We need a robot to tend press brakes in sheet metal shops: a six-axis arm on a floor track along the brake, with its own gripper. Today two people lift each panel off the stack, hold it against the back gauge and follow the bend, and customers can't staff that for two shifts. The panels are coated steel, up to 2,400 x 740 x 1.5 mm and about 20 kg, and must come off the stack one at a time. Some customers will fit heavier tools, so the arm has to carry 210 kg at 2.7 m from its upright axis to the wrist centre. Take the load's centre of gravity as up to 200 mm ahead of the tool flange and 100 mm off its axis. The flange is ISO 9409-1-125-6-M10.

It should travel at least 3.7 m, end to end in under 4 s, and reach all round itself, because the stacks stand behind it. Placing must repeat within ±0.2 mm. The floor strip we get is 8 m by 1.7 m on ordinary concrete, and the whole set must stay under 4 t, which is what the hall cranes lift. People step on the track during set-up, so any cover must take a 1,000 N foot. Expect dust, scale and oil mist.

ISO 10218-1 applies. I want the three main axes of the arm to stop mechanically with full load from full speed, even if a drive has failed. A panel must not drop when power or air goes. Halls have 400 V three-phase and 6 bar air; the control cabinet stands apart and isn't part of this job. Plan on 200 sets a year.

---

**What the load asks of each axis**

The load's centre lies up to 0.427 m from the wrist centre (415 mm ahead, 100 mm aside). That gives 210 × 9.81 × 0.427 = 0.88 kNm on A4 and A5. At full stretch it lies 2.765 m from A2 and puts 5.7 kNm there; the arm's own weight adds about 5 kNm (estimate). Links of 1,150 and 1,200 mm, with A2 set 350 mm out from A1, make the reach of 2.7 m.

**Choices that set the layout**

| Question | Chosen | Rejected, and why |
|---|---|---|
| Track bed | Welded box beams, with seats aligned on site | Frame milled whole: needs a 6 m machine, and bends again when it is anchored to ordinary concrete |
| Rail gauge | 820 mm | 500 mm: a crash tilt of about 70 kNm across the track puts 70 kN on a guide block, against 43 kN |
| Track drive | Rack and pinion | Ball screw: 40 mm lead needs 2,250 rpm, and a 40 mm screw spanning 5 m whips at about 200 |
| Holding up A2 | Gas-loaded cylinder | Motor alone: about 10.7 kNm to hold, 4.8 available |
| Wrist motors | Behind the elbow | At the wrist: 30 kg moved 1.5 m further out adds 0.44 kNm to A2, which has no such reserve |
| Holding the sheet | Vacuum cups | Magnets can lift two 1.5 mm sheets; clamps can't get round the edge of a sheet that lies on a stack |

**A straight track without a 6 m milling machine**

Few shops can mill a 6 m frame. The rails therefore lie on 14 short milled seats and the rack on six. Jack screws align them on the anchored frame; resin is poured under them, and the screws are tightened once it has cured. The rack has six segments of 78 teeth, module 4. Wipers, rail covers and an automatic rack oiler are meant to deal with dirt and two shifts.

**Torque, axis by axis**

Two motor sizes serve all seven axes: 26 Nm (75 peak) for the track and A1 to A3, and 10 Nm (28 peak) for the wrist. Gearing efficiency is taken as 0.8, and 0.87 on the track.

| Axis | Needed | Ratio | Rated / peak |
|---|---|---|---|
| Track | 1,880 kg × 3 m/s² = 5.6 kN | 10, pinion radius 50 mm | 4.5 / 13 kN from the motor; the gearbox's 450 Nm allows 9 kN |
| A1 | about 3,500 kg m² × 2.5 rad/s² = 8.8 kNm | 3 × 72 | 3.9 / 9.8 kNm |
| A2 | up to 4.7 kNm held | 231 | 4.8 / 13.9 kNm |
| A3 | 3.4 + about 1.0 = 4.4 kNm held | 237 | 4.9 / 12.2 kNm |
| A4, A5 | 0.88 kNm held | 2 × 75, 2 × 78 | 1.1 / 2.75 kNm |
| A6 | 0.21 kNm held | 1.5 × 81 | 0.6 / 1.5 kNm |

The reducers are bought cycloidal units with preloaded main bearings, which carry the links; the far cheek of the wrist's fork also runs on a roller bearing.

**Balancing A2**

A 63 mm cylinder with a 36 mm rod has 2,099 mm² on the rod side. At 146 bar it pulls 31 kN, about 6.9 kNm on the level arm. Two 0.75 l accumulators stand on its cast jacket. The worst holding torque, with the load at the flange, is estimated at 4.3 kNm; the load's further centre adds 0.44.

**Three shafts through one forearm**

The wrist motors turn three concentric shafts. The inner rod is 15 mm across and turns at 219/6 × 81 = 2,960 rpm. Three needle bushes hold it straight at its ends, which puts its critical speed at about 4,400 rpm (estimate). Mitre gears at the wrist centre pass the A5 and A6 drives on. The A6 drive then runs through three spur gears under an oval cover and a second mitre pair to its reducer.

**Stopping a loaded arm that nobody controls**

A2 and A3 have steel crush buffers of 6.5 and 2.7 kJ between cast lugs and dogs. The stretched, loaded arm brings about 6 kJ to A2's. Its buffer peaks at 240 kN on a 250 mm radius, so 60 kNm goes from casting to casting, and A2's reducer carries only its rotor's share.

A1 turns ±185°, which no fixed stop allows. A dog therefore drags a ring until its block meets a 7.5 kJ damper at 187°. All of these are replaced after a crash. At each end of the track a 3 kJ absorber faces 1,880 × 1.5²/2 = 2.1 kJ; the limit switches must have cut the drive by then.

**Lifting one sheet**

Five cross arms, 415 mm apart on an 80 mm square tube, carry fifteen 80 mm cups. At 0.6 bar of vacuum each cup holds 300 N in theory, 4.5 kN in all, against a 210 N panel. The ejectors suck without current, release only on a signal, and have non-return valves in case the air fails.

**Materials and processes at 200 a year**

| Pieces | Material | Process and what it asks |
|---|---|---|
| Base, carousel, link arm, tilting housing, fork cheek | Ductile iron | Sand casting: draft, 3 mm stock on machined faces |
| Forearm, input housing, wrist body, wrist collar, oval cover | A356 | Sand casting, heat-treated; light beyond the elbow |
| Beams, sleepers, rail and rack seats | S235 | Sawn or plasma-cut; only seats are milled |
| Carriage deck | S235, 31.75 mm | Plasma-cut; nothing welded on, eight seats ground |
| Rail covers; walkways, trough | S355; S235 | Laser-cut and folded |
| Spur gears | 16MnCr5 | Hobbed, case-hardened, ground |
| Shafts, tool flange | 42CrMo4 | Turned, or sawn from drawn stock; ground where they run |
| Gripper tube, arms, adapter | 6061-T6 | Sawn or milled, drilled |

A pattern pays at 200 a year; die-casting tools for pieces this large would not. Motors, reducers, rails, bearings, buffers, energy chain, ejectors and cups are bought.

**Cables and hoses**

A closed energy chain beside the track carries the supply; its upper run spans 3.05 m unsupported. The arm's harness coils on a mat in the base, rises through A1's hollow reducer, and crosses A2 and A3 on one side. The tool hoses wind round the wrist neck for A4. A rotary feed-through takes air and signals across A6.

**Assembly and service**

Track first, then carriage, base with carousel, link arm, forearm, wrist, wrist motors, balancer and gripper. Gauge cartridges reset the zeros of A1 to A5, and notches that of A6, once the rotary feed-through is off. Base windows give access to A1's oil drain.

**Check against the brief**

| Target | Verdict |
|---|---|
| 210 kg, centre 200/100 mm | To be tested: A2 holds 4.74 of its 4.80 kNm, and a cold balancer pulls less than the sum assumes (10 °C takes 6.9 × 10/293 = 0.2 kNm), so it must be filled for the coldest hall; peak use in motion too |
| 2.7 m reach | Met to the nearest centimetre: 2,696 mm, as A2 stops 5° above level |
| 3.7 m in under 4 s | Met: 4.06 m between the limit switches, in 4.06/1.5 + 1.5/3 = 3.2 s |
| All round | Met, 370° |
| 8 × 1.7 m strip | Met, about 6.84 × 1.5 m with the chain trough; the anchors' hold in ordinary concrete is to be worked out for the 70 kNm crash tilt |
| Under 4 t | To be weighed: 3.43 t estimated, and about 3.8 t if the pieces are summed one by one, both before the thicker rail covers and stronger stops |
| 1,000 N foot | Met along the rail covers, with about 290 MPa at the free edge, in S355; missed at their free ends, where half the width bears the foot: about 2 × 290 = 580 MPa. They need thicker sheet, which adds weight; to be tested at the free ends of the cover and walkway sheets; the walkways' stress has yet to be worked out |
| ±0.2 mm | To be tested |
| Hard stops of A1 to A3 | Missed at A1: 3,500 × 2.15²/2 = 8.1 kJ against 7.5, so it needs a larger damper. If the failed drive is dead, A2's buffer has 6.5 kJ for about 6, too little in hand for an estimate, and A3's sum isn't shown: both must be worked out before release. Neither holds if the drive still pushes, nor A3 when folded. Damper and buffers must take the motor's peak push over their stroke as well, and dogs, pins and lugs the greater force that they then pass on. This may cost some range, but must not cost A1's full turn or A2's forward reach |
| ISO 10218-1 | Missed until the stops of A1 to A3 are changed, as it asks such stops to hold full load at full speed; the rest to be assessed and tested |
| Panel stays held | By design; holding time without air to be tested |
| One sheet at a time | To be tested on oily stacks; a sheet separator or double-sheet sensor must be added, as the model has neither yet |
| Flange, 400 V, 6 bar | Met: six M10 on a 125 mm circle, 400 V motors, 6 bar ejectors |
| Panel of 20 kg | Met for its weight; fast swings to be tested. Sheets under about 1.74 × 0.46 m leave cups open, which need shut-off valves that aren't in the model yet |
| Two shifts in dust and oil mist | To be tested |
| 200 sets a year | Not costed |

Weak spots, all still open:

- The coil in the base bends tighter at its inner clamp than such cables are usually given. The bend must be widened, or the cables' maker must confirm them for it. It needs a life test before a service interval is set.
- The long gripper can meet the forearm near A5's limits, and with A3 folded the wrist can strike the carousel before the buffer is spent. The cell's motion paths must keep clear of both. A failed drive keeps to no path, so A3 must stop earlier when folding; how much close reach that costs has to be worked out.
- A full A3 crash brings the corner of the forearm's buffer lug to about its yield, so that seat is inspected afterwards. A stop at yield has nothing in hand: the lug must be thickened, for the new buffer's force.

Open points, not yet in the model that follows:

- Stops of A1 to A3, with the forearm's lug: no release before they are changed, and the dogs, pins and other lugs recalculated.
- Ends of the rail covers: likewise.
- Coil's inner bend, floor anchors, walkways' stress, cup valves, sheet separator or double-sheet sensor: to be settled before release.
- Balancer fill: can be settled on the first set.

design.py (build123d, millimetres) builds the pieces and their assembly, and ends with product, the parts list, where each made piece names the folder of its shop programs. Its other words: bodies: what moves as one, the first standing still; joins: how the copies of a body hold; joints: a tree, each at 0 in the pose drawn; stops: copies that meet at the end of a range; loops: pins that close a linkage; couples: gears, screws, belts and cables; followers: pushed along until they touch; order: each copy with the way it comes from, and how far; show: about six seconds of the product at work; stands: false if it is held, hung or bolted down; mounted: what a wall, door or bench holds; pushed: stays until it is moved on; yearly: how many are made in a year; spec: the ratings, loads, sizes and flows of such a product; drives: what moves each axis; tools: tool points with their payload; harnesses: wires and cables with their ends, holds and runs, cut to length. Part 1 of 6:

FILE: design.py
"""Press brake tending robot: a six-axis arm for 210 kg at 2.7 m, on a floor track, with a vacuum bar gripper."""

import math
from bisect import bisect
from contextlib import contextmanager
from functools import cache, partial
from itertools import accumulate
from typing import NamedTuple

from build123d import *


X, Y, Z = Vector(1, 0, 0), Vector(0, 1, 0), Vector(0, 0, 1)
ORIGIN = Vector(0, 0, 0)

# ---------------------------------------------------------------- Axes
# Each link has its own frame: x forward, y to the robot's left and z up, with the link arm upright and the forearm level.

DECK = 330  # floor to the top of the carriage
SHOULDER = Vector(350, 0, 675)  # A2, from the middle of the base's underside
LINK_LENGTH = 1150
FOREARM_LENGTH = 1200
A4_DROP = 41
FLANGE_REACH = 215
POSE = {"A1": 40, "A2": -37, "A3": 37, "A4": 219.6, "A5": 52.9, "A6": 126.2}  # the controller's angles
LIMITS = {"A1": (-185, 185), "A2": (-140, -5), "A3": (-120, 155), "A4": (-350, 350), "A5": (-125, 125), "A6": (-350, 350)}
TRAVEL = (-3020, 1100)

FLOOR = Location()
BASE = Pos(0, 0, DECK)
CAROUSEL = BASE * Rot(0, 0, 90 + POSE["A1"])
LINK = CAROUSEL * Pos(SHOULDER) * Rot(0, 90 + POSE["A2"], 0)
FOREARM = LINK * Pos(0, 0, LINK_LENGTH) * Rot(0, POSE["A3"] - 90, 0)
WRIST = FOREARM * Pos(FOREARM_LENGTH, 0, -A4_DROP) * Rot(POSE["A4"], 0, 0)
HEAD = WRIST * Rot(0, POSE["A5"], 0)
TOOL = HEAD * Rot(POSE["A6"], 0, 0)

# ---------------------------------------------------------------- Fits and threads

STOCK = 3  # left on cast faces that are machined
# Keyed hubs, bushes and bearing rings go on with retaining compound, and screws with thread locker; screws are of class 10.9 or better.
# Motor flanges, covers and boxes are bedded on flange sealant.
PRESS = {12: 0.03, 15: 0.011, 30: 0.03, 45: 0.02}  # a pressed shaft over its hole; 15 and 45 are m5 seats of rolling bearings
JOURNAL, SLIDING = 0.005, 0.03  # an h5 journal under its size, and a keyed socket that slides on by hand over its size
SLIP, WIDE_SLIP = 0.04, 0.1  # a pilot under its hole: turned, and milled in a casting
LEAD_IN = 0.5
SEAL_LEAD, MILLED_SEAL_LEAD = 20, 30  # degrees of the cone over which a seal goes in
SEAL_GROOVE = 4.15  # wide, and 2.5 deep: it squeezes a 3 mm O-ring by 17%
REAMER_SHORT = 1  # a reamer stops so far short of the drill
PITCH = {3: 0.5, 4: 0.7, 5: 0.8, 6: 1, 8: 1.25, 10: 1.5, 12: 1.75, 14: 1.5, 16: 2, 18: 1.5, 20: 2.5, 24: 3, 68: 2}
PORTS = (14, 18)  # the fine threads of oil ports, ISO 9974
TAP_DRILL = {3: 2.5, 4: 3.3, 5: 4.2, 6: 5, 8: 6.8, 10: 8.5, 12: 10.2, 14: 12.5, 16: 14, 18: 16.5, 20: 17.5, 24: 21}
CLEARANCE = {3: 3.4, 4: 4.5, 5: 5.5, 6: 6.6, 8: 9, 10: 11, 12: 13.5, 16: 17.5, 20: 22, 24: 25}
COUNTERBORE = {5: 10, 6: 11, 8: 15, 10: 18, 12: 20, 16: 26}
# Shaft: width and height of its DIN 6885 key, and how far that stands out. The two tubes, 30 and 45, take the low 8 x 5 that their walls allow.
KEYS = {15: (5, 5, 2), 22: (6, 6, 2.5), 24: (8, 7, 3), 30: (8, 5, 2), 32: (10, 8, 3), 45: (8, 5, 2), 55: (16, 10, 4)}


# ---------------------------------------------------------------- Flowing bodies


def cross_section(x, y0, y1, z0, z1, n, mid, slope, side):
    """The outline across X at x: y0 to y1 wide at height mid, z0 to z1 high. n: 2 an ellipse, 3 full, 6 nearly square; (above, below) if they differ. Both halves lean in from mid by slope, the draft."""
    y, half, edges = (y0 + y1) / 2, (y1 - y0) / 2, []
    for high, power in zip((z1 - mid, z0 - mid), n if isinstance(n, tuple) else (n, n)):
        if abs(high) < 1e-6:
            edges.append(Edge.make_line((x, y1, mid), (x, y0, mid)))
            continue
        lean = min(slope * abs(high), 0.6 * half)
        turns = [k * math.pi / 400 for k in range(401)]
        rise = [abs(math.sin(t)) ** (2 / power) if 0 < k < 400 else 0 for k, t in enumerate(turns)]
        fine = [Vector(x, y + (half - lean * r) * math.copysign(abs(math.cos(t)) ** (2 / power), math.cos(t)), mid + high * r) for t, r in zip(turns, rise)]
        run = [0, *accumulate((b - a).length for a, b in zip(fine, fine[1:]))]
        spots = [(bisect(run, s := run[-1] * k / 12) - 1, s) for k in range(1, 12)]
        points = [fine[0], *(fine[i] + (fine[i + 1] - fine[i]) * ((s - run[i]) / (run[i + 1] - run[i])) for i, s in spots), fine[-1]]
        ways = [Vector(0, -lean, way * high).normalized() * (run[-1] / 12) for way in (1, -1)]
        edges.append(Edge.make_spline(points, ways, parameters=list(range(13)), scale=False))
    return Wire([edges[side < 0], Edge.make_line((x, y0, mid), (x, y1, mid))] if side else edges)


def rounded(s, depth, how):
    """Rows that close the end s over depth: a "dome", a barrel about "y" or "z" (which narrows at its tip, for draft), or "flat" with an edge of that radius."""
    x, y0, y1, z0, z1, n, mid = s
    y, out = (y0 + y1) / 2, []
    for f in (0.12, 0.2, 0.3, 0.4, 0.5, 0.6, 0.7, 0.8, 0.87, 0.93, 0.97, 0.99, 1):
        fy, fz = {"dome": (f, f), "y": (1, f), "z": (f, 1 - (1 - f) ** 4 * 1.3), "flat": (1, 1)}[how]
        edge = abs(depth) * (1 - f) * (how == "flat")
        out.append((x + depth * (1 - math.sqrt(1 - f * f)), y + (y0 - y) * fy + edge, y + (y1 - y) * fy - edge, mid + (z0 - mid) * fz + edge, mid + (z1 - mid) * fz - edge, n, mid))
    return out


def even(rows):
    """Rows at even steps, on curves that pass through the given ones and never overshoot them: a loft through uneven sections bulges."""
    flat = [(*r[:5], *(r[5] if isinstance(r[5], tuple) else (r[5], r[5])), r[6]) for r in rows]
    steps = [math.hypot(b[0] - a[0], max(abs(v - u) for u, v in zip(a[1:5], b[1:5]))) for a, b in zip(flat, flat[1:])]
    rates = [[(v - u) / h for u, v in zip(a, b)] for a, b, h in zip(flat, flat[1:], steps)]
    slopes = [rates[0], *([2 * p * q / (p + q) if p * q > 0 else 0 for p, q in zip(a, b)] for a, b in zip(rates, rates[1:])), rates[-1]]
    out, count = [], min(max(round(sum(steps) / 15), 20), 40)
    for i in range(count):
        s, k = i * sum(steps) / (count - 1), 0
        while k < len(steps) - 1 and s > steps[k]:
            s, k = s - steps[k], k + 1
        t, h = s / steps[k], steps[k]
        r = [(1 + 2 * t) * (1 - t) ** 2 * a + t * (1 - t) ** 2 * h * p + t * t * (3 - 2 * t) * b + t * t * (t - 1) * h * q for a, b, p, q in zip(flat[k], flat[k + 1], slopes[k], slopes[k + 1])]
        out.append((*r[:5], (r[5], r[6]), r[7]))
    return out


def laid(rows, wall, start, end, past):
    rows = [(*r[:5], r[5] if len(r) > 5 else 2.5, r[6] if len(r) > 6 else (r[3] + r[4]) / 2) for r in rows]
    if wall:
        slope = lambda k, i: (rows[min(k + 1, len(rows) - 1)][i] - rows[max(k - 1, 0)][i]) / (rows[min(k + 1, len(rows) - 1)][0] - rows[max(k - 1, 0)][0])
        rows = [(r[0], *(r[i] + wall * math.hypot(1, slope(k, i)) * (1 if i % 2 else -1) for i in range(1, 5)), *r[5:]) for k, r in enumerate(rows)]
    for way, how in ((1, start), (-1, end)):
        first, rest = (rows[0], rows[1:]) if way > 0 else (rows[-1], rows[-2::-1])
        first = (first[0] + way * (wall if how else -past * bool(wall)), *first[1:])
        rows = ((rounded(first, way * max(how[0] - wall, 1), how[1]) if how else [first]) + rest)[::way]
    return even(rows)


def body(rows, wall=0.0, start=None, end=None, side=0, past=1.0, draft=1.5, at=Plane.XY):
    """A smooth solid along X through rows (x, y0, y1, z0, z1, n, mid); n and mid may be left off; mid = z0 (a flat bottom) is for solid bodies with square or dome ends only.
    start, end: (depth, "dome", "y", "z" or "flat") closes that end inside the first or last x, round or with an edge radius, and the next row lies further in than depth; None cuts it square and leaves it open.
    With wall: the room inside, which runs past an open end. side: 1 or -1 gives only what lies above or below mid; a room then reaches 1 past it, so that a half shell is the one less the other. at: where X, Y and Z lie."""
    rows = [(*r[:6], r[6] - side * bool(wall)) for r in laid(rows, wall, start, end, past)]
    near = [(rows[max(k - 1, 0)], rows[min(k + 1, len(rows) - 1)]) for k in range(len(rows))]
    steep = [min(math.hypot(1, max(abs(b[1] - a[1]), abs(b[2] - a[2])) / (b[0] - a[0])), 4) for a, b in near]
    return Solid.make_loft([at * cross_section(*r, math.tan(math.radians(draft)) * s, side) for r, s in zip(rows, steep)])


# ---------------------------------------------------------------- Features


def facing(at, up):
    """The plane through a point that looks along up."""
    return Plane(at, x_dir=Y if abs(up.X) > 0.9 else X, z_dir=up)


def polar(radius, angle):
    return radius * math.cos(math.radians(angle)), radius * math.sin(math.radians(angle))


def about_y(centre, radius, angle):
    """A point on a circle round a level axis; the angle runs from forward to up."""
    x, z = polar(radius, angle)
    return Vector(centre) + Vector(x, 0, z)


def bolt_circle(at, up, d, count, first=None):
    first = 180 / count if first is None else first
    return [facing(at, up).from_local_coords(polar(d / 2, first + 360 * k / count)) for k in range(count)]


def grid(xs, ys, zs):
    return [Vector(x, y, z) for x in xs for y in ys for z in zs]


def both(v):
    return -v, v


def spaced(count, pitch, middle=0):
    return [middle + pitch * (k - (count - 1) / 2) for k in range(count)]


def polygon(points):
    with BuildSketch(mode=Mode.PRIVATE) as sketch:
        turn = sum(a[0] * b[1] - a[1] * b[0] for a, b in zip(points, [*points[1:], points[0]]))
        Polygon(*(points if turn > 0 else points[::-1]), align=None)
    return sketch.sketch


def oval(circles):
    """The outline of a band drawn tight round circles (x, y, r)."""
    mx, my = (sum(c[i] for c in circles) / len(circles) for i in (0, 1))
    circles = sorted(circles, key=lambda c: math.atan2(c[1] - my, c[0] - mx))
    on = lambda c, a: (c[0] + c[2] * math.cos(a), c[1] + c[2] * math.sin(a))
    with BuildSketch(mode=Mode.PRIVATE) as sketch:
        if len(circles) == 1:
            with Locations(circles[0][:2]):
                Circle(circles[0][2])
        else:
            pairs = list(zip(circles, circles[1:] + circles[:1]))
            leave = [math.atan2(b[1] - a[1], b[0] - a[0]) - math.acos((a[2] - b[2]) / math.dist(a[:2], b[:2])) for a, b in pairs]
            with BuildLine():
                for k, (a, b) in enumerate(pairs):
                    ThreePointArc(on(a, leave[k - 1]), on(a, leave[k - 1] + (leave[k] - leave[k - 1]) % math.tau / 2), on(a, leave[k]))
                    Line(on(a, leave[k]), on(b, leave[k]))
            make_face()
    return sketch.sketch


def corners(x0, x1, y0, y1, r):
    """The four corner circles of a rounded rectangle."""
    return [(x, y, r) for x in (x0 + r, x1 - r) for y in (y0 + r, y1 - r)]


def oval_at(up, circles, more=0):
    """The same outline in space, round circles (centre, r) that lie square to up."""
    plane = facing(circles[0][0], up)
    return plane * oval([(*tuple(plane.to_local_coords(Vector(c)))[:2], r + more) for c, r in circles])


def pad(up, circles, high, draft=0, mode=Mode.ADD):
    """An oval boss that rises along up, and narrows by its draft."""
    if draft:
        top = [(Vector(c) + up * high, r - high * math.tan(math.radians(draft))) for c, r in circles]
        loft([oval_at(up, circles).face(), oval_at(up, top).face()], ruled=True, mode=mode)
    else:
        extrude(oval_at(up, circles), high, dir=up, mode=mode)


CROWN_ANGLES = (0, 20, 40, 60, 78)


def crown(up, circles, wall, high, insets):
    """An oval that rises along up with draft as far as wall, and then arches in to a level top; each circle draws in by its inset."""
    last, taper = math.radians(CROWN_ANGLES[-1]), math.tan(math.radians(3))
    arch = [(wall + (high - wall) * math.sin(a) / math.sin(last), (1 - math.cos(a)) / (1 - math.cos(last))) for a in map(math.radians, CROWN_ANGLES)]
    loft([oval_at(up, [(Vector(c) + up * z, r - z * taper - share * (inset - high * taper)) for (c, r), inset in zip(circles, insets)]).face() for z, share in [(0, 0), *arch]])


def spun(points, at=ORIGIN, up=Z, mode=Mode.ADD, blend=None):
    """A profile (r, z) revolved about up; blend rounds the corners {index: radius}."""
    with BuildSketch(mode=Mode.PRIVATE) as sketch:
        add(polygon(points))
        for k, radius in (blend or {}).items():
            fillet(sketch.vertices().sort_by_distance((*points[k], 0))[0], radius)
    revolve(facing(at, up).location * (Plane.XZ * sketch.sketch), Axis(at, up), mode=mode)


def boss(at, up, d, high, draft=0, mode=Mode.ADD):
    spun([(0, 0), (d / 2, 0), (d / 2 - high * math.tan(math.radians(draft)), high), (0, high)], at, up, mode)


def block(x0, x1, y0, y1, z0, z1, mode=Mode.ADD):
    with Locations(((x0 + x1) / 2, (y0 + y1) / 2, (z0 + z1) / 2)):
        Box(abs(x1 - x0), abs(y1 - y0), abs(z1 - z0), mode=mode)


class Round(NamedTuple):
    """A turned shape along z: steps (diameter, length) outside and inside, from start upward. Outer corners are chamfered."""

    outside: list
    inside: list = ()
    start: float = 0
    edge: float = LEAD_IN
    sharp: float = 0  # a diameter that is left without chamfers
    cones: list = ()  # corners that a seal passes: z, diameter, and the diameter at the cone's mouth

    @property
    def end(self):
        return self.start + sum(length for _, length in self.outside)

    def contour(self, steps, side):
        points, z = [], self.start
        for k, (d, length) in enumerate(steps):
            for j, at, way in ((k - 1, z, 1), (k + 1, z + length, -1)):
                drop = side * (d - steps[j][0]) / 2 if 0 <= j < len(steps) else self.edge
                broken = d and d != self.sharp and drop >= self.edge > 0
                cones = [abs(d - mouth) / 2 for level, size, mouth in self.cones if math.dist((at, d), (level, size)) < self.edge]
                wide, long = (cones[0], cones[0] / math.tan(math.radians(SEAL_LEAD))) if cones else (self.edge, self.edge)
                points += [(d / 2 - side * wide, at), (d / 2, at + way * long)][::way] if broken else [(d / 2, at)]
            z += length
        return [p for k, p in enumerate(points) if not k or math.dist(p, points[k - 1]) > 1e-6]

    def turn(self, at=ORIGIN, up=Z, mode=Mode.ADD):
        spun(self.contour(self.outside, 1) + self.contour(self.inside or [(0, self.end - self.start)], -1)[::-1], at, up, mode)


def sleeve(bore, d, z0, z1, edge=0, mode=Mode.ADD):
    Round([(d, z1 - z0)], [(bore, z1 - z0)], z0, edge).turn(mode=mode)


class Pocket(NamedTuple):
    """A milled face, recess or bore: the oval round circles (centre, r) on its floor, cleared to a height. A fit has a lead-in, or a cone so wide for a seal; an island of that radius stays."""

    up: Vector
    circles: list
    high: float
    name: str
    fit: bool = False
    lead_in: bool = True
    island: float = 0
    cone: float = 0

    def tools(self):
        with BuildPart(mode=Mode.PRIVATE) as tool:
            (at, r), h = self.circles[0], self.high
            if self.fit and self.lead_in:
                wide, long = (self.cone, self.cone / math.tan(math.radians(MILLED_SEAL_LEAD))) if self.cone else (LEAD_IN, LEAD_IN)
                spun([(0, 0), (r, 0), (r, h - long), (r + wide, h), (0, h)], at, self.up)
            elif self.island:
                spun([(self.island, 0), (r, 0), (r, h), (self.island, h)], at, self.up)
            else:
                pad(self.up, self.circles, h)
        return tool.solids()


class Holes(NamedTuple):
    """Drilled holes with their mouths at points; thread is (size, depth), sink is a counterbore (diameter, depth)."""

    up: Vector
    points: list
    d: float
    deep: float
    thread: tuple = None
    sink: tuple = None
    ream: bool = False
    countersink: float = 0

    @property
    def drill(self):
        return round(self.d - (0.5 if self.d > 13 else 0.2) * self.ream, 2)

    def tools(self):
        wide, shallow = self.thread or self.sink or (self.d, (self.deep - REAMER_SHORT) * self.ream)
        r = self.drill / 2
        mouth = [(wide / 2, 0), (wide / 2, -shallow), (r, -shallow)] if shallow else [(r, 0)]
        if self.countersink:
            mouth = [(self.countersink / 2, 0), (r, r - self.countersink / 2)]
        with BuildPart(mode=Mode.PRIVATE) as tool:
            spun([(0, 0), *mouth, (r, -self.deep), (0, -self.deep - 0.6 * r)])
        return [facing(p, self.up).location * tool.solid() for p in self.points]


def spot(up, at, d, name, high=STOCK + 1):
    return Pocket(up, [(Vector(at), d / 2)], high, name)


def bore(up, mouth, d, deep, name, fit=True):
    return Pocket(up, [(Vector(mouth) - up * deep, d / 2)], deep, name, fit)


def tapped(up, points, size, deep):
    return Holes(up, points, TAP_DRILL[size], deep + 3 * PITCH[size], thread=(size, deep))


def tapped_through(up, points, size, thick):
    return Holes(up, points, TAP_DRILL[size], thick + 4 * PITCH[size], thread=(size, thick + 2.2 * PITCH[size]))


def clear(up, points, size, thick, sunk=0):
    return Holes(up, points, CLEARANCE[size], thick + 0.5, sink=(COUNTERBORE[size], sunk) if sunk else None)


def reamed(up, points, d, deep):
    return Holes(up, points, d, deep, ream=True)


def machine(cuts):
    if cuts:
        add([tool for cut in cuts for tool in cut.tools()], mode=Mode.SUBTRACT)


KEY_LENGTH = 14


def key_floor(d):
    return d / 2 + KEYS[d][2] - KEYS[d][1]


def key_seat(d, z, length=KEY_LENGTH):
    """The seat of a key in a shaft along z, on its +x side."""
    wide = KEYS[d][0]
    return Pocket(X, [(Vector(key_floor(d), 0, z + s), wide / 2) for s in both((length - wide) / 2)], d / 2 + 0.5 - key_floor(d), "key seat")


def keyway_top(d):
    return d / 2 + KEYS[d][2] + 0.3


def keyway(d, z0, z1):
    block(0, keyway_top(d), *both(KEYS[d][0] / 2), z0, z1, Mode.SUBTRACT)


def fitted_key(d, z0, z1):
    """The key that a bought unit's shaft comes with."""
    wide, _, proud = KEYS[d]
    pad(X, [((d / 2 - 3, 0, z), wide / 2 - 0.01) for z in (z0 + wide / 2, z1 - wide / 2)], 3 + proud)


class Plate(NamedTuple):
    """A flat piece on z = 0: an outline of circles (x, y, r) or corners (x, y), windows cut with it, and machined features."""

    thick: float
    outline: list
    windows: list = ()
    cuts: list = ()
    edge: float = 0  # radius of the top edge

    def blank(self):
        with BuildPart() as part:
            extrude(oval(self.outline) if len(self.outline[0]) == 3 else polygon(self.outline), self.thick, dir=Z)
            if self.edge:
                fillet(part.edges().group_by(Axis.Z)[-1], self.edge)
            for window in self.windows:
                extrude(oval(window), self.thick, dir=Z, mode=Mode.SUBTRACT)
        return part.part


class Fold(NamedTuple):
    """A folded sheet, centred along x: the corners (y, z) of its middle line, and windows (leg, circles (x, way along the leg, r))."""

    thick: float
    line: list
    length: float
    windows: list = ()
    cuts: list = ()
    bend: float = 1  # inner radius, in thicknesses

    def leg(self, k):
        a, b = (Vector(0, *p) for p in self.line[k : k + 2])
        return Plane(a, x_dir=X, z_dir=X.cross(b - a))

    def blank(self):
        normals = [self.leg(k).z_dir for k in range(len(self.line) - 1)]
        pairs = list(zip([normals[0], *normals], [*normals, normals[-1]]))
        sides = {s: [tuple(Vector(0, *p) + (a + b) * (s * self.thick / 2 / (1 + a.dot(b))))[1:] for p, (a, b) in zip(self.line, pairs)] for s in (1, -1)}
        with BuildPart() as part:
            with BuildSketch(Plane.YZ) as sketch:
                add(polygon(sides[1] + sides[-1][::-1]))
                for s, side in sides.items():
                    for p, (a, b) in list(zip(side, pairs))[1:-1]:
                        fillet(sketch.vertices().sort_by_distance((*p, 0))[0], self.thick * (self.bend if a.cross(b).X * s > 0 else self.bend + 1))
            extrude(amount=self.length / 2, both=True)
            for k, circles in self.windows:
                extrude(self.leg(k) * oval(circles), self.thick, both=True, mode=Mode.SUBTRACT)
        return part.part


def finished(blank, cuts):
    with BuildPart() as part:
        add(blank, clean=False)
        machine(cuts)
    return part.part


def turned(shape, cuts=()):
    with BuildPart() as part:
        shape.turn()
        machine(cuts)
    return part.part


def cast(skin, cores, cuts=()):
    with BuildPart() as part:
        add(skin, clean=False)
        for core in cores:
            add(core, mode=Mode.SUBTRACT, clean=False)
        machine(cuts)
    return part.part


PRESSURE_ANGLE, SPLINE_ANGLE = math.radians(20), math.radians(25)
BACKLASH = 0.06  # of the module, on each wheel


def half_tooth(module, teeth, r, angle=PRESSURE_ANGLE, backlash=BACKLASH):
    """Half the angle that an involute tooth fills at radius r, in degrees."""
    involute = lambda a: math.tan(a) - a
    base = module * teeth / 2 * math.cos(angle)
    return math.degrees((math.pi / 2 - backlash) / teeth + involute(angle) - involute(math.acos(min(base / r, 1))))


class Spur(NamedTuple):
    """A spur gear on z = 0, with a tooth and its keyway on +x, and a hub (diameter, length) above the teeth."""

    module: float
    teeth: int
    wide: float
    bore: float
    hub: tuple = None
    cuts: list = ()
    angle: float = PRESSURE_ANGLE

    @property
    def radius(self):
        return self.module * self.teeth / 2

    @property
    def shape(self):
        steps = [(2 * (self.radius + self.module), self.wide), *([self.hub] if self.hub else [])]
        return Round(steps, [(self.bore, sum(length for _, length in steps))], sharp=steps[0][0])

    @property
    def set_screw(self):
        """The tapped hole in a hub, opposite the keyway."""
        return [tapped_through(-X, [(-self.hub[0] / 2, 0, self.shape.end - 11)], 6, (self.hub[0] - self.bore) / 2)] if self.hub else []

    def gap(self):
        deep, slope = 1.25 * self.module, math.tan(self.angle)
        root, tip = self.radius - deep, self.radius + 1.1 * self.module
        low, hob_tip = math.hypot(root, deep / slope), math.pi / 4 * self.module - deep * slope
        radii = [low, low + 0.4 * (tip - low), tip]
        flank = lambda r, s: polar(r, s * (180 / self.teeth - half_tooth(self.module, self.teeth, r, self.angle)))
        root_curve = lambda t, s: polar(math.hypot(root, t), s * math.degrees(math.atan(t / root) - (t - hob_tip) / self.radius))
        with BuildSketch(mode=Mode.PRIVATE) as sketch:
            with BuildLine():
                for s in (1, -1):
                    ThreePointArc(*(flank(r, s) for r in radii))
                    ThreePointArc(root_curve(0, s), root_curve(0.55 * deep / slope, s), flank(low, s))
                Line(root_curve(0, 1), root_curve(0, -1))
                Polyline(flank(tip, 1), (tip + self.module, 0), flank(tip, -1))
            make_face()
        return sketch.sketch

    def gaps(self):
        gap = self.gap()
        with BuildSketch(mode=Mode.PRIVATE) as sketch:
            with PolarLocations(0, self.teeth, 180 / self.teeth):
                add(gap)
        return sketch.sketch


class Spline(NamedTuple):
    """An involute spline that fits on its flanks, with a tooth of the shaft on +x."""

    module: float
    teeth: int
    tip: float  # the shaft across its teeth, which are ground with its journal
    bore: float  # the socket between its teeth
    length: float

    @property
    def gear(self):
        return Spur(self.module, self.teeth, self.length, 0, angle=SPLINE_ANGLE)

    @property
    def neck(self):
        return round(self.module * (self.teeth - 2.5) - 0.2, 1)

    @property
    def flanks(self):
        """Three points on each flank of the socket, in turn all round."""
        radii = [self.bore / 2 - 0.05, (self.bore + self.tip) / 4, self.tip / 2 + 0.2]
        return [[polar(r, 360 * k / self.teeth - s * half_tooth(self.module, self.teeth, r, SPLINE_ANGLE, 0)) for r in radii[::s]] for k in range(self.teeth) for s in (1, -1)]

    def socket(self, z):
        flanks = self.flanks
        with BuildSketch(mode=Mode.PRIVATE) as sketch:
            with BuildLine():
                for flank, following in zip(flanks, flanks[1:] + flanks[:1]):
                    ThreePointArc(*flank)
                    Line(flank[-1], following[0])
            make_face()
        extrude(Pos(0, 0, z) * sketch.sketch, self.length, dir=Z, mode=Mode.SUBTRACT)


def spur_gear(gear):
    with BuildPart() as part:
        gear.shape.turn()
        extrude(gear.gaps(), gear.wide, dir=Z, mode=Mode.SUBTRACT)
        if round(gear.bore) in KEYS:
            keyway(round(gear.bore), 0, gear.shape.end)
        machine([*gear.cuts, *gear.set_screw])
    return part.part


# ---------------------------------------------------------------- Standard parts

CAP_HEADS = {3: (5.5, 2.5), 4: (7, 3), 5: (8.5, 4), 6: (10, 5), 8: (13, 6), 10: (16, 8), 12: (18, 10), 16: (24, 14)}  # ISO 4762: head, key
HEX_HEADS = {12: (18, 7.5), 16: (24, 10), 24: (36, 15)}  # ISO 4017: across flats, height


def make_cap_screw(size, length):
    head, key = CAP_HEADS[size]
    with BuildPart() as part:
        Round([(size, length), (head, size)], start=-length, edge=min(0.1 * size, 0.6)).turn()
        with BuildSketch(Plane.XY.offset(size)):
            RegularPolygon(key / 2, 6, major_radius=False)
        extrude(amount=-0.55 * size, mode=Mode.SUBTRACT)
    return part.part


SUNK_HEAD = 33.6  # ISO 10642 M16


def make_sunk_screw(size, length):
    with BuildPart() as part:
        spun([(0, -length), (size / 2, -length), (size / 2, (size - SUNK_HEAD) / 2), (SUNK_HEAD / 2, 0), (0, 0)])
        with BuildSketch():
            RegularPolygon(5, 6, major_radius=False)
        extrude(amount=-5, mode=Mode.SUBTRACT)
    return part.part


def hexagon(flats, z0, z1):
    extrude(Plane.XY.offset(z0) * polygon([polar(flats / math.sqrt(3), 60 * k) for k in range(6)]), z1 - z0)


def make_hex_bolt(size, length):
    with BuildPart() as part:
        Round([(size, length + 1)], start=-length, edge=0.6).turn()
        hexagon(HEX_HEADS[size][0], 0, HEX_HEADS[size][1])
    return part.part


SET_SCREW, JACK_SCREW = 8, 16
TOOTHED_WASHERS = {6: (6.4, 11, 0.7), 8: (8.4, 15, 0.8)}  # DIN 6798 A, drawn pressed flat
NUTS = {5: (8, 4.7), 6: (10, 5.2), 8: (13, 6.8)}  # ISO 4032: across flats, height
WASHERS = {16: (17, 30, 3)}  # ISO 7089: bore, outside, thickness


def make_set_screw(length):
    with BuildPart() as part:
        Round([(6, length)], start=-length, edge=0.6).turn()
        with BuildSketch():
            RegularPolygon(1.5, 6, major_radius=False)
        extrude(amount=-3, mode=Mode.SUBTRACT)
    return part.part


def make_nut(size, flats, high):
    with BuildPart() as part:
        hexagon(flats, 0, high)
        sleeve(0, size, 0, high, mode=Mode.SUBTRACT)
    return part.part


def make_bearing_ring(seat_d, race, wide):
    """A ring between its seat and its race, whose diameters are evenly spaced across it; the balls or rollers count to the inner ring"""
    lead = math.copysign(0.3, race[0] - seat_d)
    with BuildPart() as part:
        seat_side = [(seat_d / 2 + lead, wide), (seat_d / 2, wide - 0.3), (seat_d / 2, 0.3), (seat_d / 2 + lead, 0)]
        spun([(d / 2, wide * k / (len(race) - 1)) for k, d in enumerate(race)] + seat_side)
    return part.part


def make_ring(bore, d, wide):
    """A needle bush, washer, cap or dowel."""
    with BuildPart() as part:
        sleeve(bore, d, 0, wide, 0.3)
    return part.part


def make_spring_pin(d, length):
    with BuildPart() as part:
        sleeve(0.625 * d, d, 0, length, 1)
        block(0, d, *both(d / 16), 0, length, Mode.SUBTRACT)
    return part.part


def make_diamond_pin(d, length, shank):
    """A locating pin whose head bears on two narrow lands, and is relieved along x, where its hole may lie off by d / 60."""
    land, head, tight = 0.075 * d, 0.995 * d, 0.03 if d > 10 else 0.02
    with BuildPart() as part:
        Round([(d + tight, shank), (head, length - shank)], edge=0.3).turn()
        for side in both(1):
            relief = [(land, -d / 2), (0.38 * d, 0), (land, d / 2), (d, d / 2), (d, -d / 2)]
            extrude(Plane.XY.offset(shank) * polygon([(side * x, y) for x, y in relief]), length, dir=Z, mode=Mode.SUBTRACT)
    return part.part


def make_lip_seal(shaft, d, wide):
    """DIN 3760: a case, a back, and a lip that leans on the shaft."""
    r, wall = shaft / 2, (d - shaft) / 8
    with BuildPart() as part:
        spun([(r, 1), (r + wall, 1), (r + 2 * wall, wide - 2), (d / 2 - wall, wide - 2), (d / 2 - wall, 0), (d / 2, 0), (d / 2, wide), (r + wall, wide), (r, 2.5)])
    return part.part


def make_o_ring(bore, cord):
    with BuildPart() as part:
        Torus((bore + cord) / 2, cord / 2)
    return part.part


def make_key(wide, high, length):
    with BuildPart() as part:
        pad(X, [((0, 0, z), wide / 2) for z in both((length - wide) / 2)], high)
    return part.part


def make_cup_seal(bore, d, wide):
    """A U-cup or wiper, with its two lips on z = 0; they stand out by what they are squeezed."""
    r, rim, lip = bore / 2, d / 2, (d - bore) / 8
    with BuildPart() as part:
        spun([(r - lip / 3, 0), (r + lip, 0), (r + 2 * lip, wide / 2), (rim - lip, 0), (rim + lip / 3, 0), (rim, wide / 2), (rim, wide), (r, wide), (r, wide / 2)])
    return part.part


TAPER_PLUG = 8


def make_taper_plug():
    with BuildPart() as part:
        Round([(14, TAPER_PLUG)], start=-TAPER_PLUG).turn()
        with BuildSketch():
            RegularPolygon(3.5, 6, major_radius=False)
        extrude(amount=-4, mode=Mode.SUBTRACT)
    return part.part


def make_stud_part(size, length, *steps):
    """A plug, cartridge or buffer: its thread below z = 0, and its body above."""
    return turned(Round([(size, length), *steps], start=-length))


def make_oil_plug():
    with BuildPart() as part:
        Round([(18, 12), (24, 4)], start=-12).turn()
        hexagon(17, 4, 11)
    return part.part


CLAMP_LENGTH = 30


def clamp_sizes(bundle):
    """A block clamp's axis over its foot, and its screws from the axis."""
    return math.ceil(bundle / 2) + 7, math.ceil(bundle / 2) + 8 if bundle > 18 else 13


def make_cable_clamp(bundle):
    """DIN 3015 block clamp on z = 0; the bundle runs along x. Its two halves are drawn as one"""
    high, wide = clamp_sizes(bundle)
    with BuildPart() as part:
        extrude(oval(corners(*both(CLAMP_LENGTH / 2), *both(wide + 8), 4)), 2 * high, dir=Z)
        boss((-CLAMP_LENGTH / 2, 0, high), X, bundle, CLAMP_LENGTH, mode=Mode.SUBTRACT)
        machine([clear(Z, grid([0], both(wide), [2 * high]), 6, 2 * high)])
    return part.part


def clamp_holes(bundle, at, up, along):
    return [Vector(at) + up.cross(along) * s for s in both(clamp_sizes(bundle)[1])]


# Cable bundles across
SUPPLY_BUNDLE, BASE_BUNDLE, ARM_BUNDLE, WRIST_BUNDLE, TRACK_BUNDLE, TOOL_HOSE, BRANCH_HOSE = 45, 41, 35, 24, 22, 18, 10

# ---------------------------------------------------------------- End stops and zero gauges
# At each end of A2 and A3, a dog of the link arm meets a crush buffer that is screwed to a cast lug.
# A buffer stops the stretched arm with its rated load from full speed, without help from the brake, and is then replaced.

OVERRUN = 0.5  # degrees from the controller's limit to where a buffer is touched
BUFFER_D, BUFFER_HEAD, BUFFER_STUD = 45, (34, 10), 17
BUFFER_SEAT = BUFFER_D / 2 + 0.5  # lugs and dogs are faced so far from a buffer's axis
STOP_CORNER, STOP_MILL = 8, 10  # corner radii of lugs and dogs, and of the cuts that face them
DOG_HALF, DOG_WIDE, DOG_RIB_WIDE = 9, 50, 72  # degrees from a dog's middle to its flanks; widths along the link arm


class EndStop(NamedTuple):
    """Both stops of an axis. Angles run from forward to up; side is -1 at the end where the dog's angle is least, and 1 at the other."""

    centre: Vector  # on the axis, level with the buffers
    radius: float
    limits: list  # the dog's middle at the ends of the range
    length: float
    stroke: float
    joules: int
    kilonewtons: int
    stud: int

    @property
    def sold_as(self):
        return f"one-shot crush buffer {BUFFER_D} x {self.length}, {self.stroke} stroke, {self.joules} J, {self.kilonewtons} kN, M{self.stud} stud"

    def by_buffer(self, side, y, behind=0, out=0):
        """A point so far behind a buffer's foot, and outside its axis. The dog stands square to the buffer half way through its stroke."""
        lean = math.degrees(self.stroke / 2 / self.radius)
        square = self.limits[side > 0] + side * (OVERRUN + DOG_HALF + lean)
        foot = self.length - (self.radius - BUFFER_HEAD[0] / 2 + LEAD_IN) * math.tan(math.radians(lean))
        return about_y((self.centre.X, y, self.centre.Z), self.radius + out, square) + about_y(ORIGIN, foot + behind, square + side * 90)

    @property
    def seats(self):
        y = self.centre.Y
        return [(self.by_buffer(side, y), self.by_buffer(side, y, -1) - self.by_buffer(side, y)) for side in both(1)]

    @property
    def lug_top(self):
        return self.centre.Y - BUFFER_SEAT

    @property
    def seat_cuts(self):
        """Each seat is milled with the cutter's side, and tapped."""
        seats = [[(self.by_buffer(side, self.centre.Y + BUFFER_SEAT, -STOP_MILL, out), STOP_MILL) for out in both(BUFFER_D / 2 + STOP_MILL)] for side in both(1)]
        return [*[Pocket(-Y, circles, 2 * BUFFER_SEAT, "buffer seat") for circles in seats], *[tapped(up, [at], self.stud, BUFFER_STUD + 2) for at, up in self.seats]]


A2_DOG_ANGLE, A3_DOG_ANGLE = 80, -98  # on the link arm; off its middle, so that the lugs clear the resolver box and the forearm's earth screw
A2_STOP = EndStop(SHOULDER - Y * 143, 250, sorted(A2_DOG_ANGLE - 90 - a for a in LIMITS["A2"]), 60, 30, 6500, 240, 12)
A3_STOP = EndStop(Y * -182, 215, sorted(A3_DOG_ANGLE - 90 + a for a in LIMITS["A3"]), 45, 20, 2700, 150, 10)


def make_buffer(stop):
    return make_stud_part(stop.stud, BUFFER_STUD, (BUFFER_D, stop.length - BUFFER_HEAD[1]), BUFFER_HEAD)


# A cartridge's pin passes through its holder. Pressed in by the probe, it drops into a notch in the next link
# at A2 = -90, A3 = 90 and the other axes' 0
GAUGE_REACH, SHORT_REACH, GAUGE_BAR = 28, 18, 16  # from the cartridge's seat to the notched face, and the same in the wrist; the holders' thickness
POST_WIDE, POST_HIGH, POST_EYE, POST_SCREWS = 40, 56, 48, both(13)
GAUGE_POST_CUTS = [clear(Z, grid([0], POST_SCREWS, [POST_HIGH]), 6, POST_HIGH), tapped_through(X, [(GAUGE_BAR / 2, 0, POST_EYE)], 8, GAUGE_BAR)]


def notch(up, at):
    return Holes(up, [Vector(at) + up / 2], 4, 0.8)


def post_threads(at, up, outward):
    return tapped(up, [at + up.cross(outward) * s for s in POST_SCREWS], 6, 17)


def make_gauge_post():
    return flat_bar(GAUGE_BAR, POST_WIDE, POST_HIGH, GAUGE_POST_CUTS)


def make_zero_cartridge(reach):
    return turned(Round([(3, reach - 13), (8, 12), (12, 10), (14, 6)], start=1 - reach))


# ---------------------------------------------------------------- Servo motors
# The flange lies on z = 0 with the body above it


class Motor(NamedTuple):
    name: str
    sold_as: str
    square: float
    length: float
    flange: float
    pilot: float
    circle: float
    screw: int
    shaft: float
    shaft_length: float
    socket: float
    power_socket: float
    plugs: tuple  # power, resolver
    kg: float
    torque: tuple  # N m: without end, peak
    amps: float  # at the first of these

    def holes(self, at, up):
        return bolt_circle(at, up, self.circle, 4)

    def at(self, share):
        return round(self.length * share)

    @property
    def room(self):
        return self.circle - 2 * self.screw - 12

    @property
    def sockets(self):
        """Feet of the power and the resolver socket."""
        return [Vector(self.square / 2, 0.7 * self.socket, self.at(0.7)), Vector(self.square / 2, -0.7 * self.socket, self.at(0.84))]


# They are wound for the speed: at the axes' full speeds their back-EMF is 366 and 361 V.
MAIN_MOTOR = Motor("Main motor", "AC servo motor 400 V 6.5 kW, stall torque 26 N m at 19 A, up to 4500 rpm, with 24 V brake, resolver and shaft seal", 190, 290, 16, 180, 215, 12, 32, 58, 28, 38, ("M40 6", "M23 9"), 27, (26, 75), 19)
WRIST_MOTOR = Motor("Wrist motor", "AC servo motor 400 V 2.8 kW, stall torque 10 N m at 7.5 A, up to 4500 rpm, with 24 V brake, resolver and shaft seal", 118, 220, 12, 110, 130, 8, 24, 50, 22, 22, ("M17 6", "M17 9"), 10, (10, 28), 7.5)
MOTOR_PILOT = 3.5
MOTOR_BEARING = 14
MOTOR_SOCKET = MAIN_MOTOR.shaft + 0.05  # F7: the keyed shaft slides in by hand, on anti-fretting paste


def make_motor_case(m):
    half, flute = m.square / 2, m.circle / 2 * math.sqrt(0.5)
    with BuildPart() as part:
        extrude(oval(corners(*both(half), *both(half), 0.1 * m.square)), m.at(0.9), dir=Z)
        for share in (0.5, 0.76):  # seams between stator housing, brake housing and end shield
            with BuildSketch(Plane.XY.offset(m.at(share))):
                Rectangle(m.square + 2, m.square + 2)
                RectangleRounded(m.square - 3, m.square - 3, 0.1 * m.square, mode=Mode.SUBTRACT)
            extrude(amount=2, mode=Mode.SUBTRACT)
        for turn in range(0, 360, 90):
            relief = oval(corners(flute - m.screw, m.square, flute - m.screw, m.square, m.screw))
            extrude(Pos(0, 0, m.flange) * Rot(0, 0, turn) * relief, m.length, dir=Z, mode=Mode.SUBTRACT)
        spun([(0, m.at(0.9)), (m.room / 2, m.at(0.9)), (m.room / 2 - 3, m.length), (0, m.length)], blend={2: 8})
        sleeve(0, m.pilot - WIDE_SLIP, -MOTOR_PILOT, 1, LEAD_IN)
        seat, back = m.shaft + 30, m.at(0.76)
        steps = [(m.shaft + 1, 8), (seat, MOTOR_BEARING), (m.room, back - 4 - MOTOR_BEARING), (seat, MOTOR_BEARING), (m.shaft + 1, 3), (seat, 22)]
        Round(steps, start=-4, edge=0).turn(mode=Mode.SUBTRACT)
        machine([clear(Z, m.holes(Z * m.flange, Z), m.screw, m.flange)])
    return part.part


def make_motor_rotor(m):
    with BuildPart() as part:
        sleeve(0, m.shaft + 0.02, -m.shaft_length, m.at(0.76) + 36, LEAD_IN)
        sleeve(0, round(0.6 * m.room) - 2, m.at(0.14), m.at(0.54), 1)
        fitted_key(m.shaft, 3 - m.shaft_length, -20)
    return part.part


def motor_inside(m):
    """Name, bore, diameter, width, places along the axis and share of the mass of what the case holds."""
    return [
        ("stator", round(0.6 * m.room), m.room, m.at(0.46), [m.at(0.11)], 0.45),
        ("brake", m.shaft + 1, m.room, m.at(0.15), [m.at(0.6)], 0.12),
        ("inner ring", m.shaft + 0.06, m.shaft + 12, MOTOR_BEARING, [4, m.at(0.76)], 0.003),
        ("outer ring", m.shaft + 12.06, m.shaft + 30 - SLIP, MOTOR_BEARING, [4, m.at(0.76)], 0.007),
        ("resolver", m.shaft + 1, m.shaft + 30, 18, [m.at(0.76) + MOTOR_BEARING + 3], 0.01),
    ]


def socket_mouth(d):
    return Vector(d, 0, d / 2 + 6)


def make_motor_socket(d):
    """An angled socket that swivels on the motor's side."""
    mouth = socket_mouth(d)
    with BuildPart() as part:
        sleeve(0, d, 0, d + 6, 2)
        boss(mouth, -X, d - 5, mouth.X)
    return part.part


# ---------------------------------------------------------------- Cycloidal reducers
# The case's flange bears on z = 0, its spigot points down, and the output face is up. Discs, pins and cranks lie in the carrier


class Reducer(NamedTuple):
    axis: str
    ratio: int
    rated: int  # N m; it bears 2.5 times this in acceleration
    kg: float
    flange: tuple  # diameter, thickness
    spigot: tuple  # diameter, depth
    output: tuple  # diameter, height
    pilot: float
    case_bolts: tuple  # circle, count, size
    output_bolts: tuple
    input: Round
    hollow: float = 0

    @property
    def sold_as(self):
        return f"cycloidal reducer {self.ratio}:1, {self.rated} N m, {self.flange[0]} across, with main and input bearings, output seal and O-ring" + ", sealed and greased" * (self.axis not in ("A1", "A2"))

    @property
    def race(self):
        """Bore, diameter and width of the two angular-contact bearings."""
        d = round(0.92 * self.spigot[0])
        return d - 2 * round(d / 16), d, round(d / 16)

    @property
    def collar(self):
        """It keeps the input in the carrier."""
        return self.input.outside[-1][0] + 6

    @property
    def seal(self):
        return self.output[0], self.output[0] + 8, 6

    @property
    def key(self):
        """Middle and length of the key in a solid input shaft."""
        length = self.input.outside[0][1]
        return self.input.start + length / 2, length - 4

    def case_holes(self, at, up):
        return bolt_circle(at, up, *self.case_bolts[:2])

    def output_holes(self, at, up):
        return bolt_circle(at, up, *self.output_bolts[:2])

    @property
    def output_threads(self):
        return tapped(Z, self.output_holes(Z * self.output[1], Z), self.output_bolts[2], 2 * self.output_bolts[2])

    def seat(self, at, up):
        """What the housing has for this reducer."""
        size = self.case_bolts[2]
        return [bore(up, at, self.spigot[0], self.spigot[1] + 2, f"{self.axis} reducer seat"), tapped(up, self.case_holes(at, up), size, 2 * size + 5)]


PILOT_HEIGHT, SPIGOT_LAND = 5, 4
CABLE_TUBE_D = 100
A1_GEAR = Reducer("A1", 72, 3920, 92, (470, 30), (390, 50), (350, 60), 170, (434, 20, 12), (280, 18, 16), Round([(110 - SLIP, 6), (150, 95)], [(104, 101)], -76), CABLE_TUBE_D)
A2_GEAR = Reducer("A2", 231, 7000, 98, (395, 28), (330, 68), (300, 63), 170, (365, 24, 12), (230, 18, 16), Round([(50, 170)], [(MOTOR_SOCKET, 50), (0, 120)], -145))
A3_GEAR = Reducer("A3", 237, 4900, 56, (325, 24), (270, 55), (245, 58), 130, (298, 24, 10), (186, 18, 16), Round([(50, 80)], [(22 + SLIDING, 34), (0, 46)], -55))
A4_GEAR = Reducer("A4", 75, 1100, 17, (235, 28), (190, 40), (184, 50), 90, (215, 16, 8), (164, 12, 10), Round([(62, 62)], [(45 + SLIDING, 62)], -40), 40)
A5_GEAR = Reducer("A5", 78, 1100, 14, (206, 16), (170, 34), (150, 43), 80, (189, 16, 8), (116, 12, 10), Round([(30 - SLIDING, 32), (40, 47)], start=-73))
A6_GEAR = Reducer("A6", 81, 600, 8.5, (184, 14), (150, 33), (132, 25), 60, (168, 16, 8), (100, 12, 8), Round([(14.95, 18), (30, 34)], start=-52))


def reducer_levels(g):
    """Where the two main bearings begin."""
    return -g.spigot[1] + 4, g.output[1] - 2 * g.output_bolts[2] - 8 - g.race[2]


def make_reducer_case(g, cuts=()):
    (low, high), (_, race, wide), top = reducer_levels(g), g.race, g.output[1] - 2
    spigot = [(g.spigot[0] - WIDE_SLIP, g.spigot[1] - SPIGOT_LAND - SEAL_GROOVE), (g.spigot[0] - 5, SEAL_GROOVE), (g.spigot[0] - WIDE_SLIP, SPIGOT_LAND)]
    outside = [*spigot, g.flange, (g.case_bolts[0] - 2 * g.case_bolts[2], top - g.flange[1])]
    inside = [(race, 4 + wide), (race - wide, high - low - wide), (race, wide + 1), (g.output[0] + 2, top - high - wide - 1 - g.seal[2]), g.seal[1:]]
    return turned(Round(outside, inside, -g.spigot[1]), [clear(Z, g.case_holes(Z * g.flange[1], Z), g.case_bolts[2], g.flange[1]), *cuts])


def make_reducer_carrier(g, cuts=()):
    waist = reducer_levels(g)[1] + g.race[2] + 2
    outside = [(g.race[0] - SLIP, waist + g.spigot[1]), (g.output[0], g.output[1] - waist), (g.pilot - WIDE_SLIP, PILOT_HEIGHT)]
    deep = g.input.end + 0.5 + g.spigot[1]
    inside = [(g.collar - 5.9, deep - 6.7), (g.collar + 0.1, 6.7), (g.hollow, g.spigot[1] + g.output[1] + PILOT_HEIGHT - deep)]
    return turned(Round(outside, inside, -g.spigot[1]), [g.output_threads, *cuts])


def make_reducer_input(g, cuts=()):
    with BuildPart() as part:
        g.input.turn()
        sleeve(g.collar - 8, g.collar, g.input.end - 6, g.input.end)
        if not g.input.inside:
            machine([key_seat(round(g.input.outside[0][0]), *g.key)])
        elif (d := round(g.input.inside[0][0])) in KEYS:
            keyway(d, g.input.start, g.input.start + g.input.inside[0][1])
        machine(cuts)
    return part.part


# ---------------------------------------------------------------- Track
# Long pieces lie along x about their middle, with their underside on z = 0.

TRACK_LENGTH, TRACK_MIDDLE = 6000, -1250
SLEEPER_XS = spaced(13, 480, TRACK_MIDDLE)
SLEEPER_TOP = 35
FOOT_Y, LEVELLER_X, ANCHOR_X = 540, -35, 40
BEAM_Y, BEAM_WIDE, BEAM_HIGH, BEAM_WALL, BEAM_CORNER = 335, 260, 140, 10, 15
BEAM_TOP = SLEEPER_TOP + BEAM_HIGH
RAIL_Y, RAIL_LENGTH, RAIL_WIDE, RAIL_HIGH, RAIL_SINK = 410, 5880, 45, 38, 17  # size 45 profile rail, M12 at 105
RAIL_XS = spaced(56, 105)

# No machine of the shop takes the 6 m frame. So rails and rack lie against the shoulders of milled seats, which are aligned by laser to 0.02
# on the anchored frame and then bedded in poured resin; the bed takes up the frame's bow and twist
# Each hold-down screw pulls against jack screws right beside it, so it bends nothing. It stays snug while the resin is poured,
# with tape over the gap's open edges, and gets its full torque once that has cured
BED, SEAT_SHOULDER = 3, 4
SEAT_LENGTH, SEAT_WIDE, SEAT_HIGH, SEAT_GAP = 840, 90, 17, 1
SEAT_XS = spaced(7, SEAT_LENGTH)
SEAT_SCREWS, SEAT_JACKS = (grid(spaced(3, 315), both(y), [0]) for y in (34, 18))
RAIL_FOOT = BEAM_TOP + BED + SEAT_HIGH
TRACK_PINION = Spur(4, 25, 44, 55)
RACK_TEETH, RACK_HIGH, RACK_BACK, RACK_SCREW_Y = 78, 40, 35, 20  # back and screws from the pitch line
RACK_PITCH = math.pi * TRACK_PINION.module
RACK_LENGTH = round(RACK_TEETH * RACK_PITCH)
RACK_XS = spaced(6, RACK_TEETH * RACK_PITCH)
RACK_SCREW_XS = spaced(6, 170)
RACK_SEAT_WIDE, RACK_SEAT_HIGH, RACK_LEDGE = 35, 45, 30
RACK_SEAT_Y = BEAM_Y - BEAM_WIDE / 2 - BED - RACK_SEAT_WIDE / 2
RACK_Y = RACK_SEAT_Y - RACK_SEAT_WIDE / 2 + RACK_LEDGE - RACK_BACK
RACK_SEAT_SCREWS = grid(spaced(3, 340), [-RACK_SEAT_WIDE / 2], [15])
# A rack seat stands with two jacks on a bearer that is welded to the beam; two more beside each screw set it off the beam's wall
RACK_SEAT_LIFTS = grid(both(290), [0], [0])
RACK_SEAT_JACKS = [p + Vector(16 * side, RACK_SEAT_WIDE, 8 * side) for p in RACK_SEAT_SCREWS for side in (1, -1)]
SEAT_BEARER = (RAIL_LENGTH, 30, 10)
BLOCK_HIGH, BLOCK_XS = 60, (-620, 300)
SHEET_XS = spaced(3, 1920, TRACK_MIDDLE)
SHEET_LENGTH = 1918
COVER_SCREW_XS, COVER_SCREW_Y = spaced(5, 450), 228
FLOOR_SCREW_YS = (-187, 150)

FLOOR_PAD = Plate(9.53, corners(-100, 100, -65, 65, 8), [[(ANCHOR_X, 0, 11)]])
SLEEPER = Plate(
    19.05,
    corners(-80, 80, -590, 590, 10),
    cuts=[
        clear(Z, grid([ANCHOR_X], both(FOOT_Y), [19.05]), 20, 19.05),
        tapped_through(Z, grid([LEVELLER_X], both(FOOT_Y), [19.05]), 16, 19.05),
        tapped_through(Z, grid([0], FLOOR_SCREW_YS, [19.05]), 6, 19.05),
    ],
)
ABSORBER_Z, ABSORBER_REACH = 158, 230
SWITCH_Y, SWITCH_LEAD_Z = -70, 138
END_THICK = 31.75  # it takes the absorber's 40 kN when the carriage runs in at full speed
END_PLATE = Plate(
    END_THICK,
    corners(-475, 475, SLEEPER_TOP - 10, BEAM_TOP + 10, 12),
    [[(y, 105, 25)] for y in both(BEAM_Y)] + [[(y, SWITCH_LEAD_Z - 6, 25)] for y in both(SWITCH_Y)],
    [tapped_through(Z, [(0, ABSORBER_Z, END_THICK)], 24, END_THICK)],
)


def make_floor_pad():
    return FLOOR_PAD.blank()


def make_anchor():
    """What stands above the floor"""
    with BuildPart() as part:
        Round([(20, SLEEPER_TOP), (37, 3), (20, 30)]).turn()
        hexagon(30, SLEEPER_TOP + 3, SLEEPER_TOP + 21)
    return part.part


def make_sleeper():
    return finished(SLEEPER.blank(), SLEEPER.cuts)


def make_end_plate():
    return finished(END_PLATE.blank(), END_PLATE.cuts)


BEAM_SCREWS = grid([x + s - TRACK_MIDDLE for x in SHEET_XS for s in COVER_SCREW_XS], [COVER_SCREW_Y], [0]) + [p + Vector(x, RAIL_Y) for x in SEAT_XS for p in SEAT_SCREWS]
BEAM_CUTS = [tapped_through(Z, [p + Vector(0, -BEAM_Y, BEAM_HIGH) for p in BEAM_SCREWS], 8, BEAM_WALL)]
RACK_BEAM_CUTS = [*BEAM_CUTS, tapped_through(-Y, [(x + p.X, -BEAM_WIDE / 2, BEAM_HIGH - RACK_SEAT_HIGH + p.Z) for x in RACK_XS for p in RACK_SEAT_SCREWS], 10, BEAM_WALL)]


def beam(cuts):
    with BuildPart() as part:
        with BuildSketch(Plane.YZ):
            with Locations((0, BEAM_HIGH / 2)):
                RectangleRounded(BEAM_WIDE, BEAM_HIGH, BEAM_CORNER)
                RectangleRounded(BEAM_WIDE - 2 * BEAM_WALL, BEAM_HIGH - 2 * BEAM_WALL, BEAM_CORNER - BEAM_WALL, mode=Mode.SUBTRACT)
        extrude(amount=TRACK_LENGTH / 2, both=True)
        machine(cuts)
    return part.part


def make_track_beam():
    return beam(BEAM_CUTS)


def make_rack_beam():
    return beam(RACK_BEAM_CUTS)


def flat_bar(length, wide, high, cuts):
    with BuildPart() as part:
        block(*both(length / 2), *both(wide / 2), 0, high)
        machine(cuts)
    return part.part


def ledge(length, wide, shoulder, high):
    """A seat's face and its shoulder, cut in one clamping."""
    return Pocket(Z, [((x, y, high), r) for x, y, r in corners(*both(length / 2 + 14), -wide / 2 - 14, shoulder, 12)], SEAT_SHOULDER, "seat and shoulder")


SEAT_TOP, SEAT_SINK = SEAT_HIGH + SEAT_SHOULDER, 9
RAIL_SEAT_CUTS = [
    ledge(SEAT_LENGTH, SEAT_WIDE, RAIL_WIDE / 2, SEAT_HIGH),
    clear(Z, [p + Z * SEAT_TOP for p in SEAT_SCREWS], 8, SEAT_TOP, SEAT_SINK),
    tapped_through(Z, grid([x for x in RAIL_XS if abs(x) < SEAT_LENGTH / 2], [0], [SEAT_HIGH]), 12, SEAT_HIGH),
    tapped_through(-Z, SEAT_JACKS, 6, SEAT_TOP),
]


def make_rail_seat():
    return flat_bar(SEAT_LENGTH - SEAT_GAP, SEAT_WIDE, SEAT_TOP, RAIL_SEAT_CUTS)


def make_rail_bed():
    return flat_bar(RAIL_LENGTH - SEAT_GAP, 80, BED, [Holes(Z, [p + Vector(x, 0, BED) for x in SEAT_XS for p in SEAT_SCREWS + SEAT_JACKS], 9, BED)])


def make_rack_bed():
    """It is poured from above, between the seats and the beam's round corner, and fills the gaps under and behind them."""
    half, wall = (RAIL_LENGTH - SEAT_GAP) / 2, RACK_SEAT_WIDE / 2 + BED
    along = lambda points: [p + X * x for x in RACK_XS for p in points]
    with BuildPart() as part:
        block(-half, half, wall - SEAT_BEARER[1], wall, -BED, 0)
        block(-half, half, wall - BED, wall, 0, RACK_SEAT_HIGH - BEAM_CORNER)
        machine([clear(-Y, along(RACK_SEAT_SCREWS), 10, RACK_SEAT_WIDE + BED), clear(-Y, along(RACK_SEAT_JACKS), 6, BED), clear(Z, along(RACK_SEAT_LIFTS), 6, BED)])
    return part.part


def make_seat_bearer():
    return flat_bar(*SEAT_BEARER, [])


def rail_section(play=0):
    w = RAIL_WIDE / 2 + play
    side = [(w, 0), (w, 10), (w - 6, 16), (w - 6, 21), (w, 27), (w, RAIL_HIGH - 4 + play), (w - 4, RAIL_HIGH + play)]
    return Plane.YZ * polygon(side + [(-y, z) for y, z in side[::-1]])


def make_rail():
    with BuildPart() as part:
        extrude(rail_section(), RAIL_LENGTH / 2, both=True)
        machine([clear(Z, grid(RAIL_XS, [0], [RAIL_HIGH]), 12, RAIL_HIGH, RAIL_SINK)])
    return part.part


BLOCK_THREADS = tapped(Z, grid(both(40), both(50), [BLOCK_HIGH]), 12, 20)


def make_guide_block():
    with BuildPart() as part:
        block(-52, 52, -60, 60, BLOCK_HIGH - 30, BLOCK_HIGH)
        block(-70, 70, -43, 43, 9.5, BLOCK_HIGH - 3)  # ball returns and wipers
        extrude(rail_section(0.03), 80, both=True, mode=Mode.SUBTRACT)
        machine([BLOCK_THREADS])
    return part.part


RACK_CUTS = [clear(Z, grid(RACK_SCREW_XS, [RACK_SCREW_Y], [RACK_HIGH]), 10, RACK_HIGH, 11)]
RACK_SEAT_CUTS = [
    ledge(RACK_LENGTH, RACK_SEAT_WIDE, RACK_LEDGE - RACK_SEAT_WIDE / 2, RACK_SEAT_HIGH),
    tapped(Z, grid(RACK_SCREW_XS, [RACK_Y + RACK_SCREW_Y - RACK_SEAT_Y], [RACK_SEAT_HIGH]), 10, 20),
    clear(-Y, RACK_SEAT_SCREWS, 10, RACK_SEAT_WIDE, 10)._replace(d=12),
    *[
        cut
        for up, jacks, thick in ((Z, RACK_SEAT_LIFTS, RACK_SEAT_HIGH), (-Y, RACK_SEAT_JACKS, RACK_SEAT_WIDE))
        for cut in (clear(up, [p + up * thick for p in jacks], 6, thick - JACK_SCREW), tapped_through(-up, jacks, 6, JACK_SCREW))
    ],
]


def make_rack():
    """The pitch line is y = 0, and the teeth point to -y; each end lies in the middle of a gap."""
    m = TRACK_PINION.module
    half = lambda y: RACK_PITCH / 4 + BACKLASH * m / 2 - y * math.tan(PRESSURE_ANGLE)
    with BuildPart() as part:
        block(*both(RACK_LENGTH / 2), -m, RACK_BACK, 0, RACK_HIGH)
        with BuildSketch():
            with GridLocations(RACK_PITCH, 0, RACK_TEETH + 1, 1):
                Polygon((-half(-m), -m), (half(-m), -m), (half(1.25 * m), 1.25 * m), (-half(1.25 * m), 1.25 * m), align=None)
        extrude(amount=RACK_HIGH, mode=Mode.SUBTRACT)
        machine(RACK_CUTS)
    return part.part


def make_rack_seat():
    return flat_bar(RACK_LENGTH - SEAT_GAP, RACK_SEAT_WIDE, RACK_SEAT_HIGH + SEAT_SHOULDER, RACK_SEAT_CUTS)


COVER_SHEET, FLOOR_SHEET = 3.42, 3.04
# The cover's web leans back over a wide foot; a footstep of 1000 N on its free edge gives 290 MPa in S355
RAIL_COVER = Fold(COVER_SHEET, [(214, COVER_SHEET / 2), (290, COVER_SHEET / 2), (244, 115), (472, 115)], SHEET_LENGTH, [(0, [(x, COVER_SCREW_Y - 214, 4.5)]) for x in COVER_SCREW_XS], bend=2)
WALKWAY_TOP = 95  # over the sleepers
SWITCHES = [(0, -820), (2, 560), (2, 820)]  # sheet and place on it: left limit, reference, right limit
SWITCH_SCREWS = clamp_holes(SUPPLY_BUNDLE, ORIGIN, Z, X)  # a weld plate like the trough's lies under each switch
WALKWAY = Fold(
    FLOOR_SHEET,
    [(-200, FLOOR_SHEET / 2), (-170, FLOOR_SHEET / 2), (-170, WALKWAY_TOP - FLOOR_SHEET / 2), (132, WALKWAY_TOP - FLOOR_SHEET / 2), (132, FLOOR_SHEET / 2), (164, FLOOR_SHEET / 2)],
    SHEET_LENGTH,
    [(leg, [(x, way, 3.5)]) for x in both(480) for leg, way in ((0, FLOOR_SCREW_YS[0] + 200), (4, FLOOR_SCREW_YS[1] - 132))]
    + [(2, [(x, SWITCH_Y + p.Y + 170, 3.5)]) for _, x in SWITCHES for p in SWITCH_SCREWS],
)


def make_rail_cover():
    return RAIL_COVER.blank()


def make_walkway():
    return WALKWAY.blank()


def make_limit_switch():
    """Inductive, with its head turned to face the striker's flank, and an M12 socket toward +x"""
    with BuildPart() as part:
        block(-20, 20, -39, 39, 0, 6)
        block(-20, 20, -15, 15, 6, 40)
        boss((20, 0, 16), X, 12, 12)
        machine([clear(Z, [p + Z * 6 for p in SWITCH_SCREWS], 6, 6)])
    return part.part


# ---------------------------------------------------------------- Carriage

DECK_THICK, DECK_ENDS, DECK_HALF = 31.75, (-1000, 420), 587
# Nothing is welded to the deck. The seats of the base's four feet and of the saddles are ground into it, each side in one holding
GROUND_DEEP, FOOT_HALF, FOOT_SEAT = 0.4, 200, (310, 418)
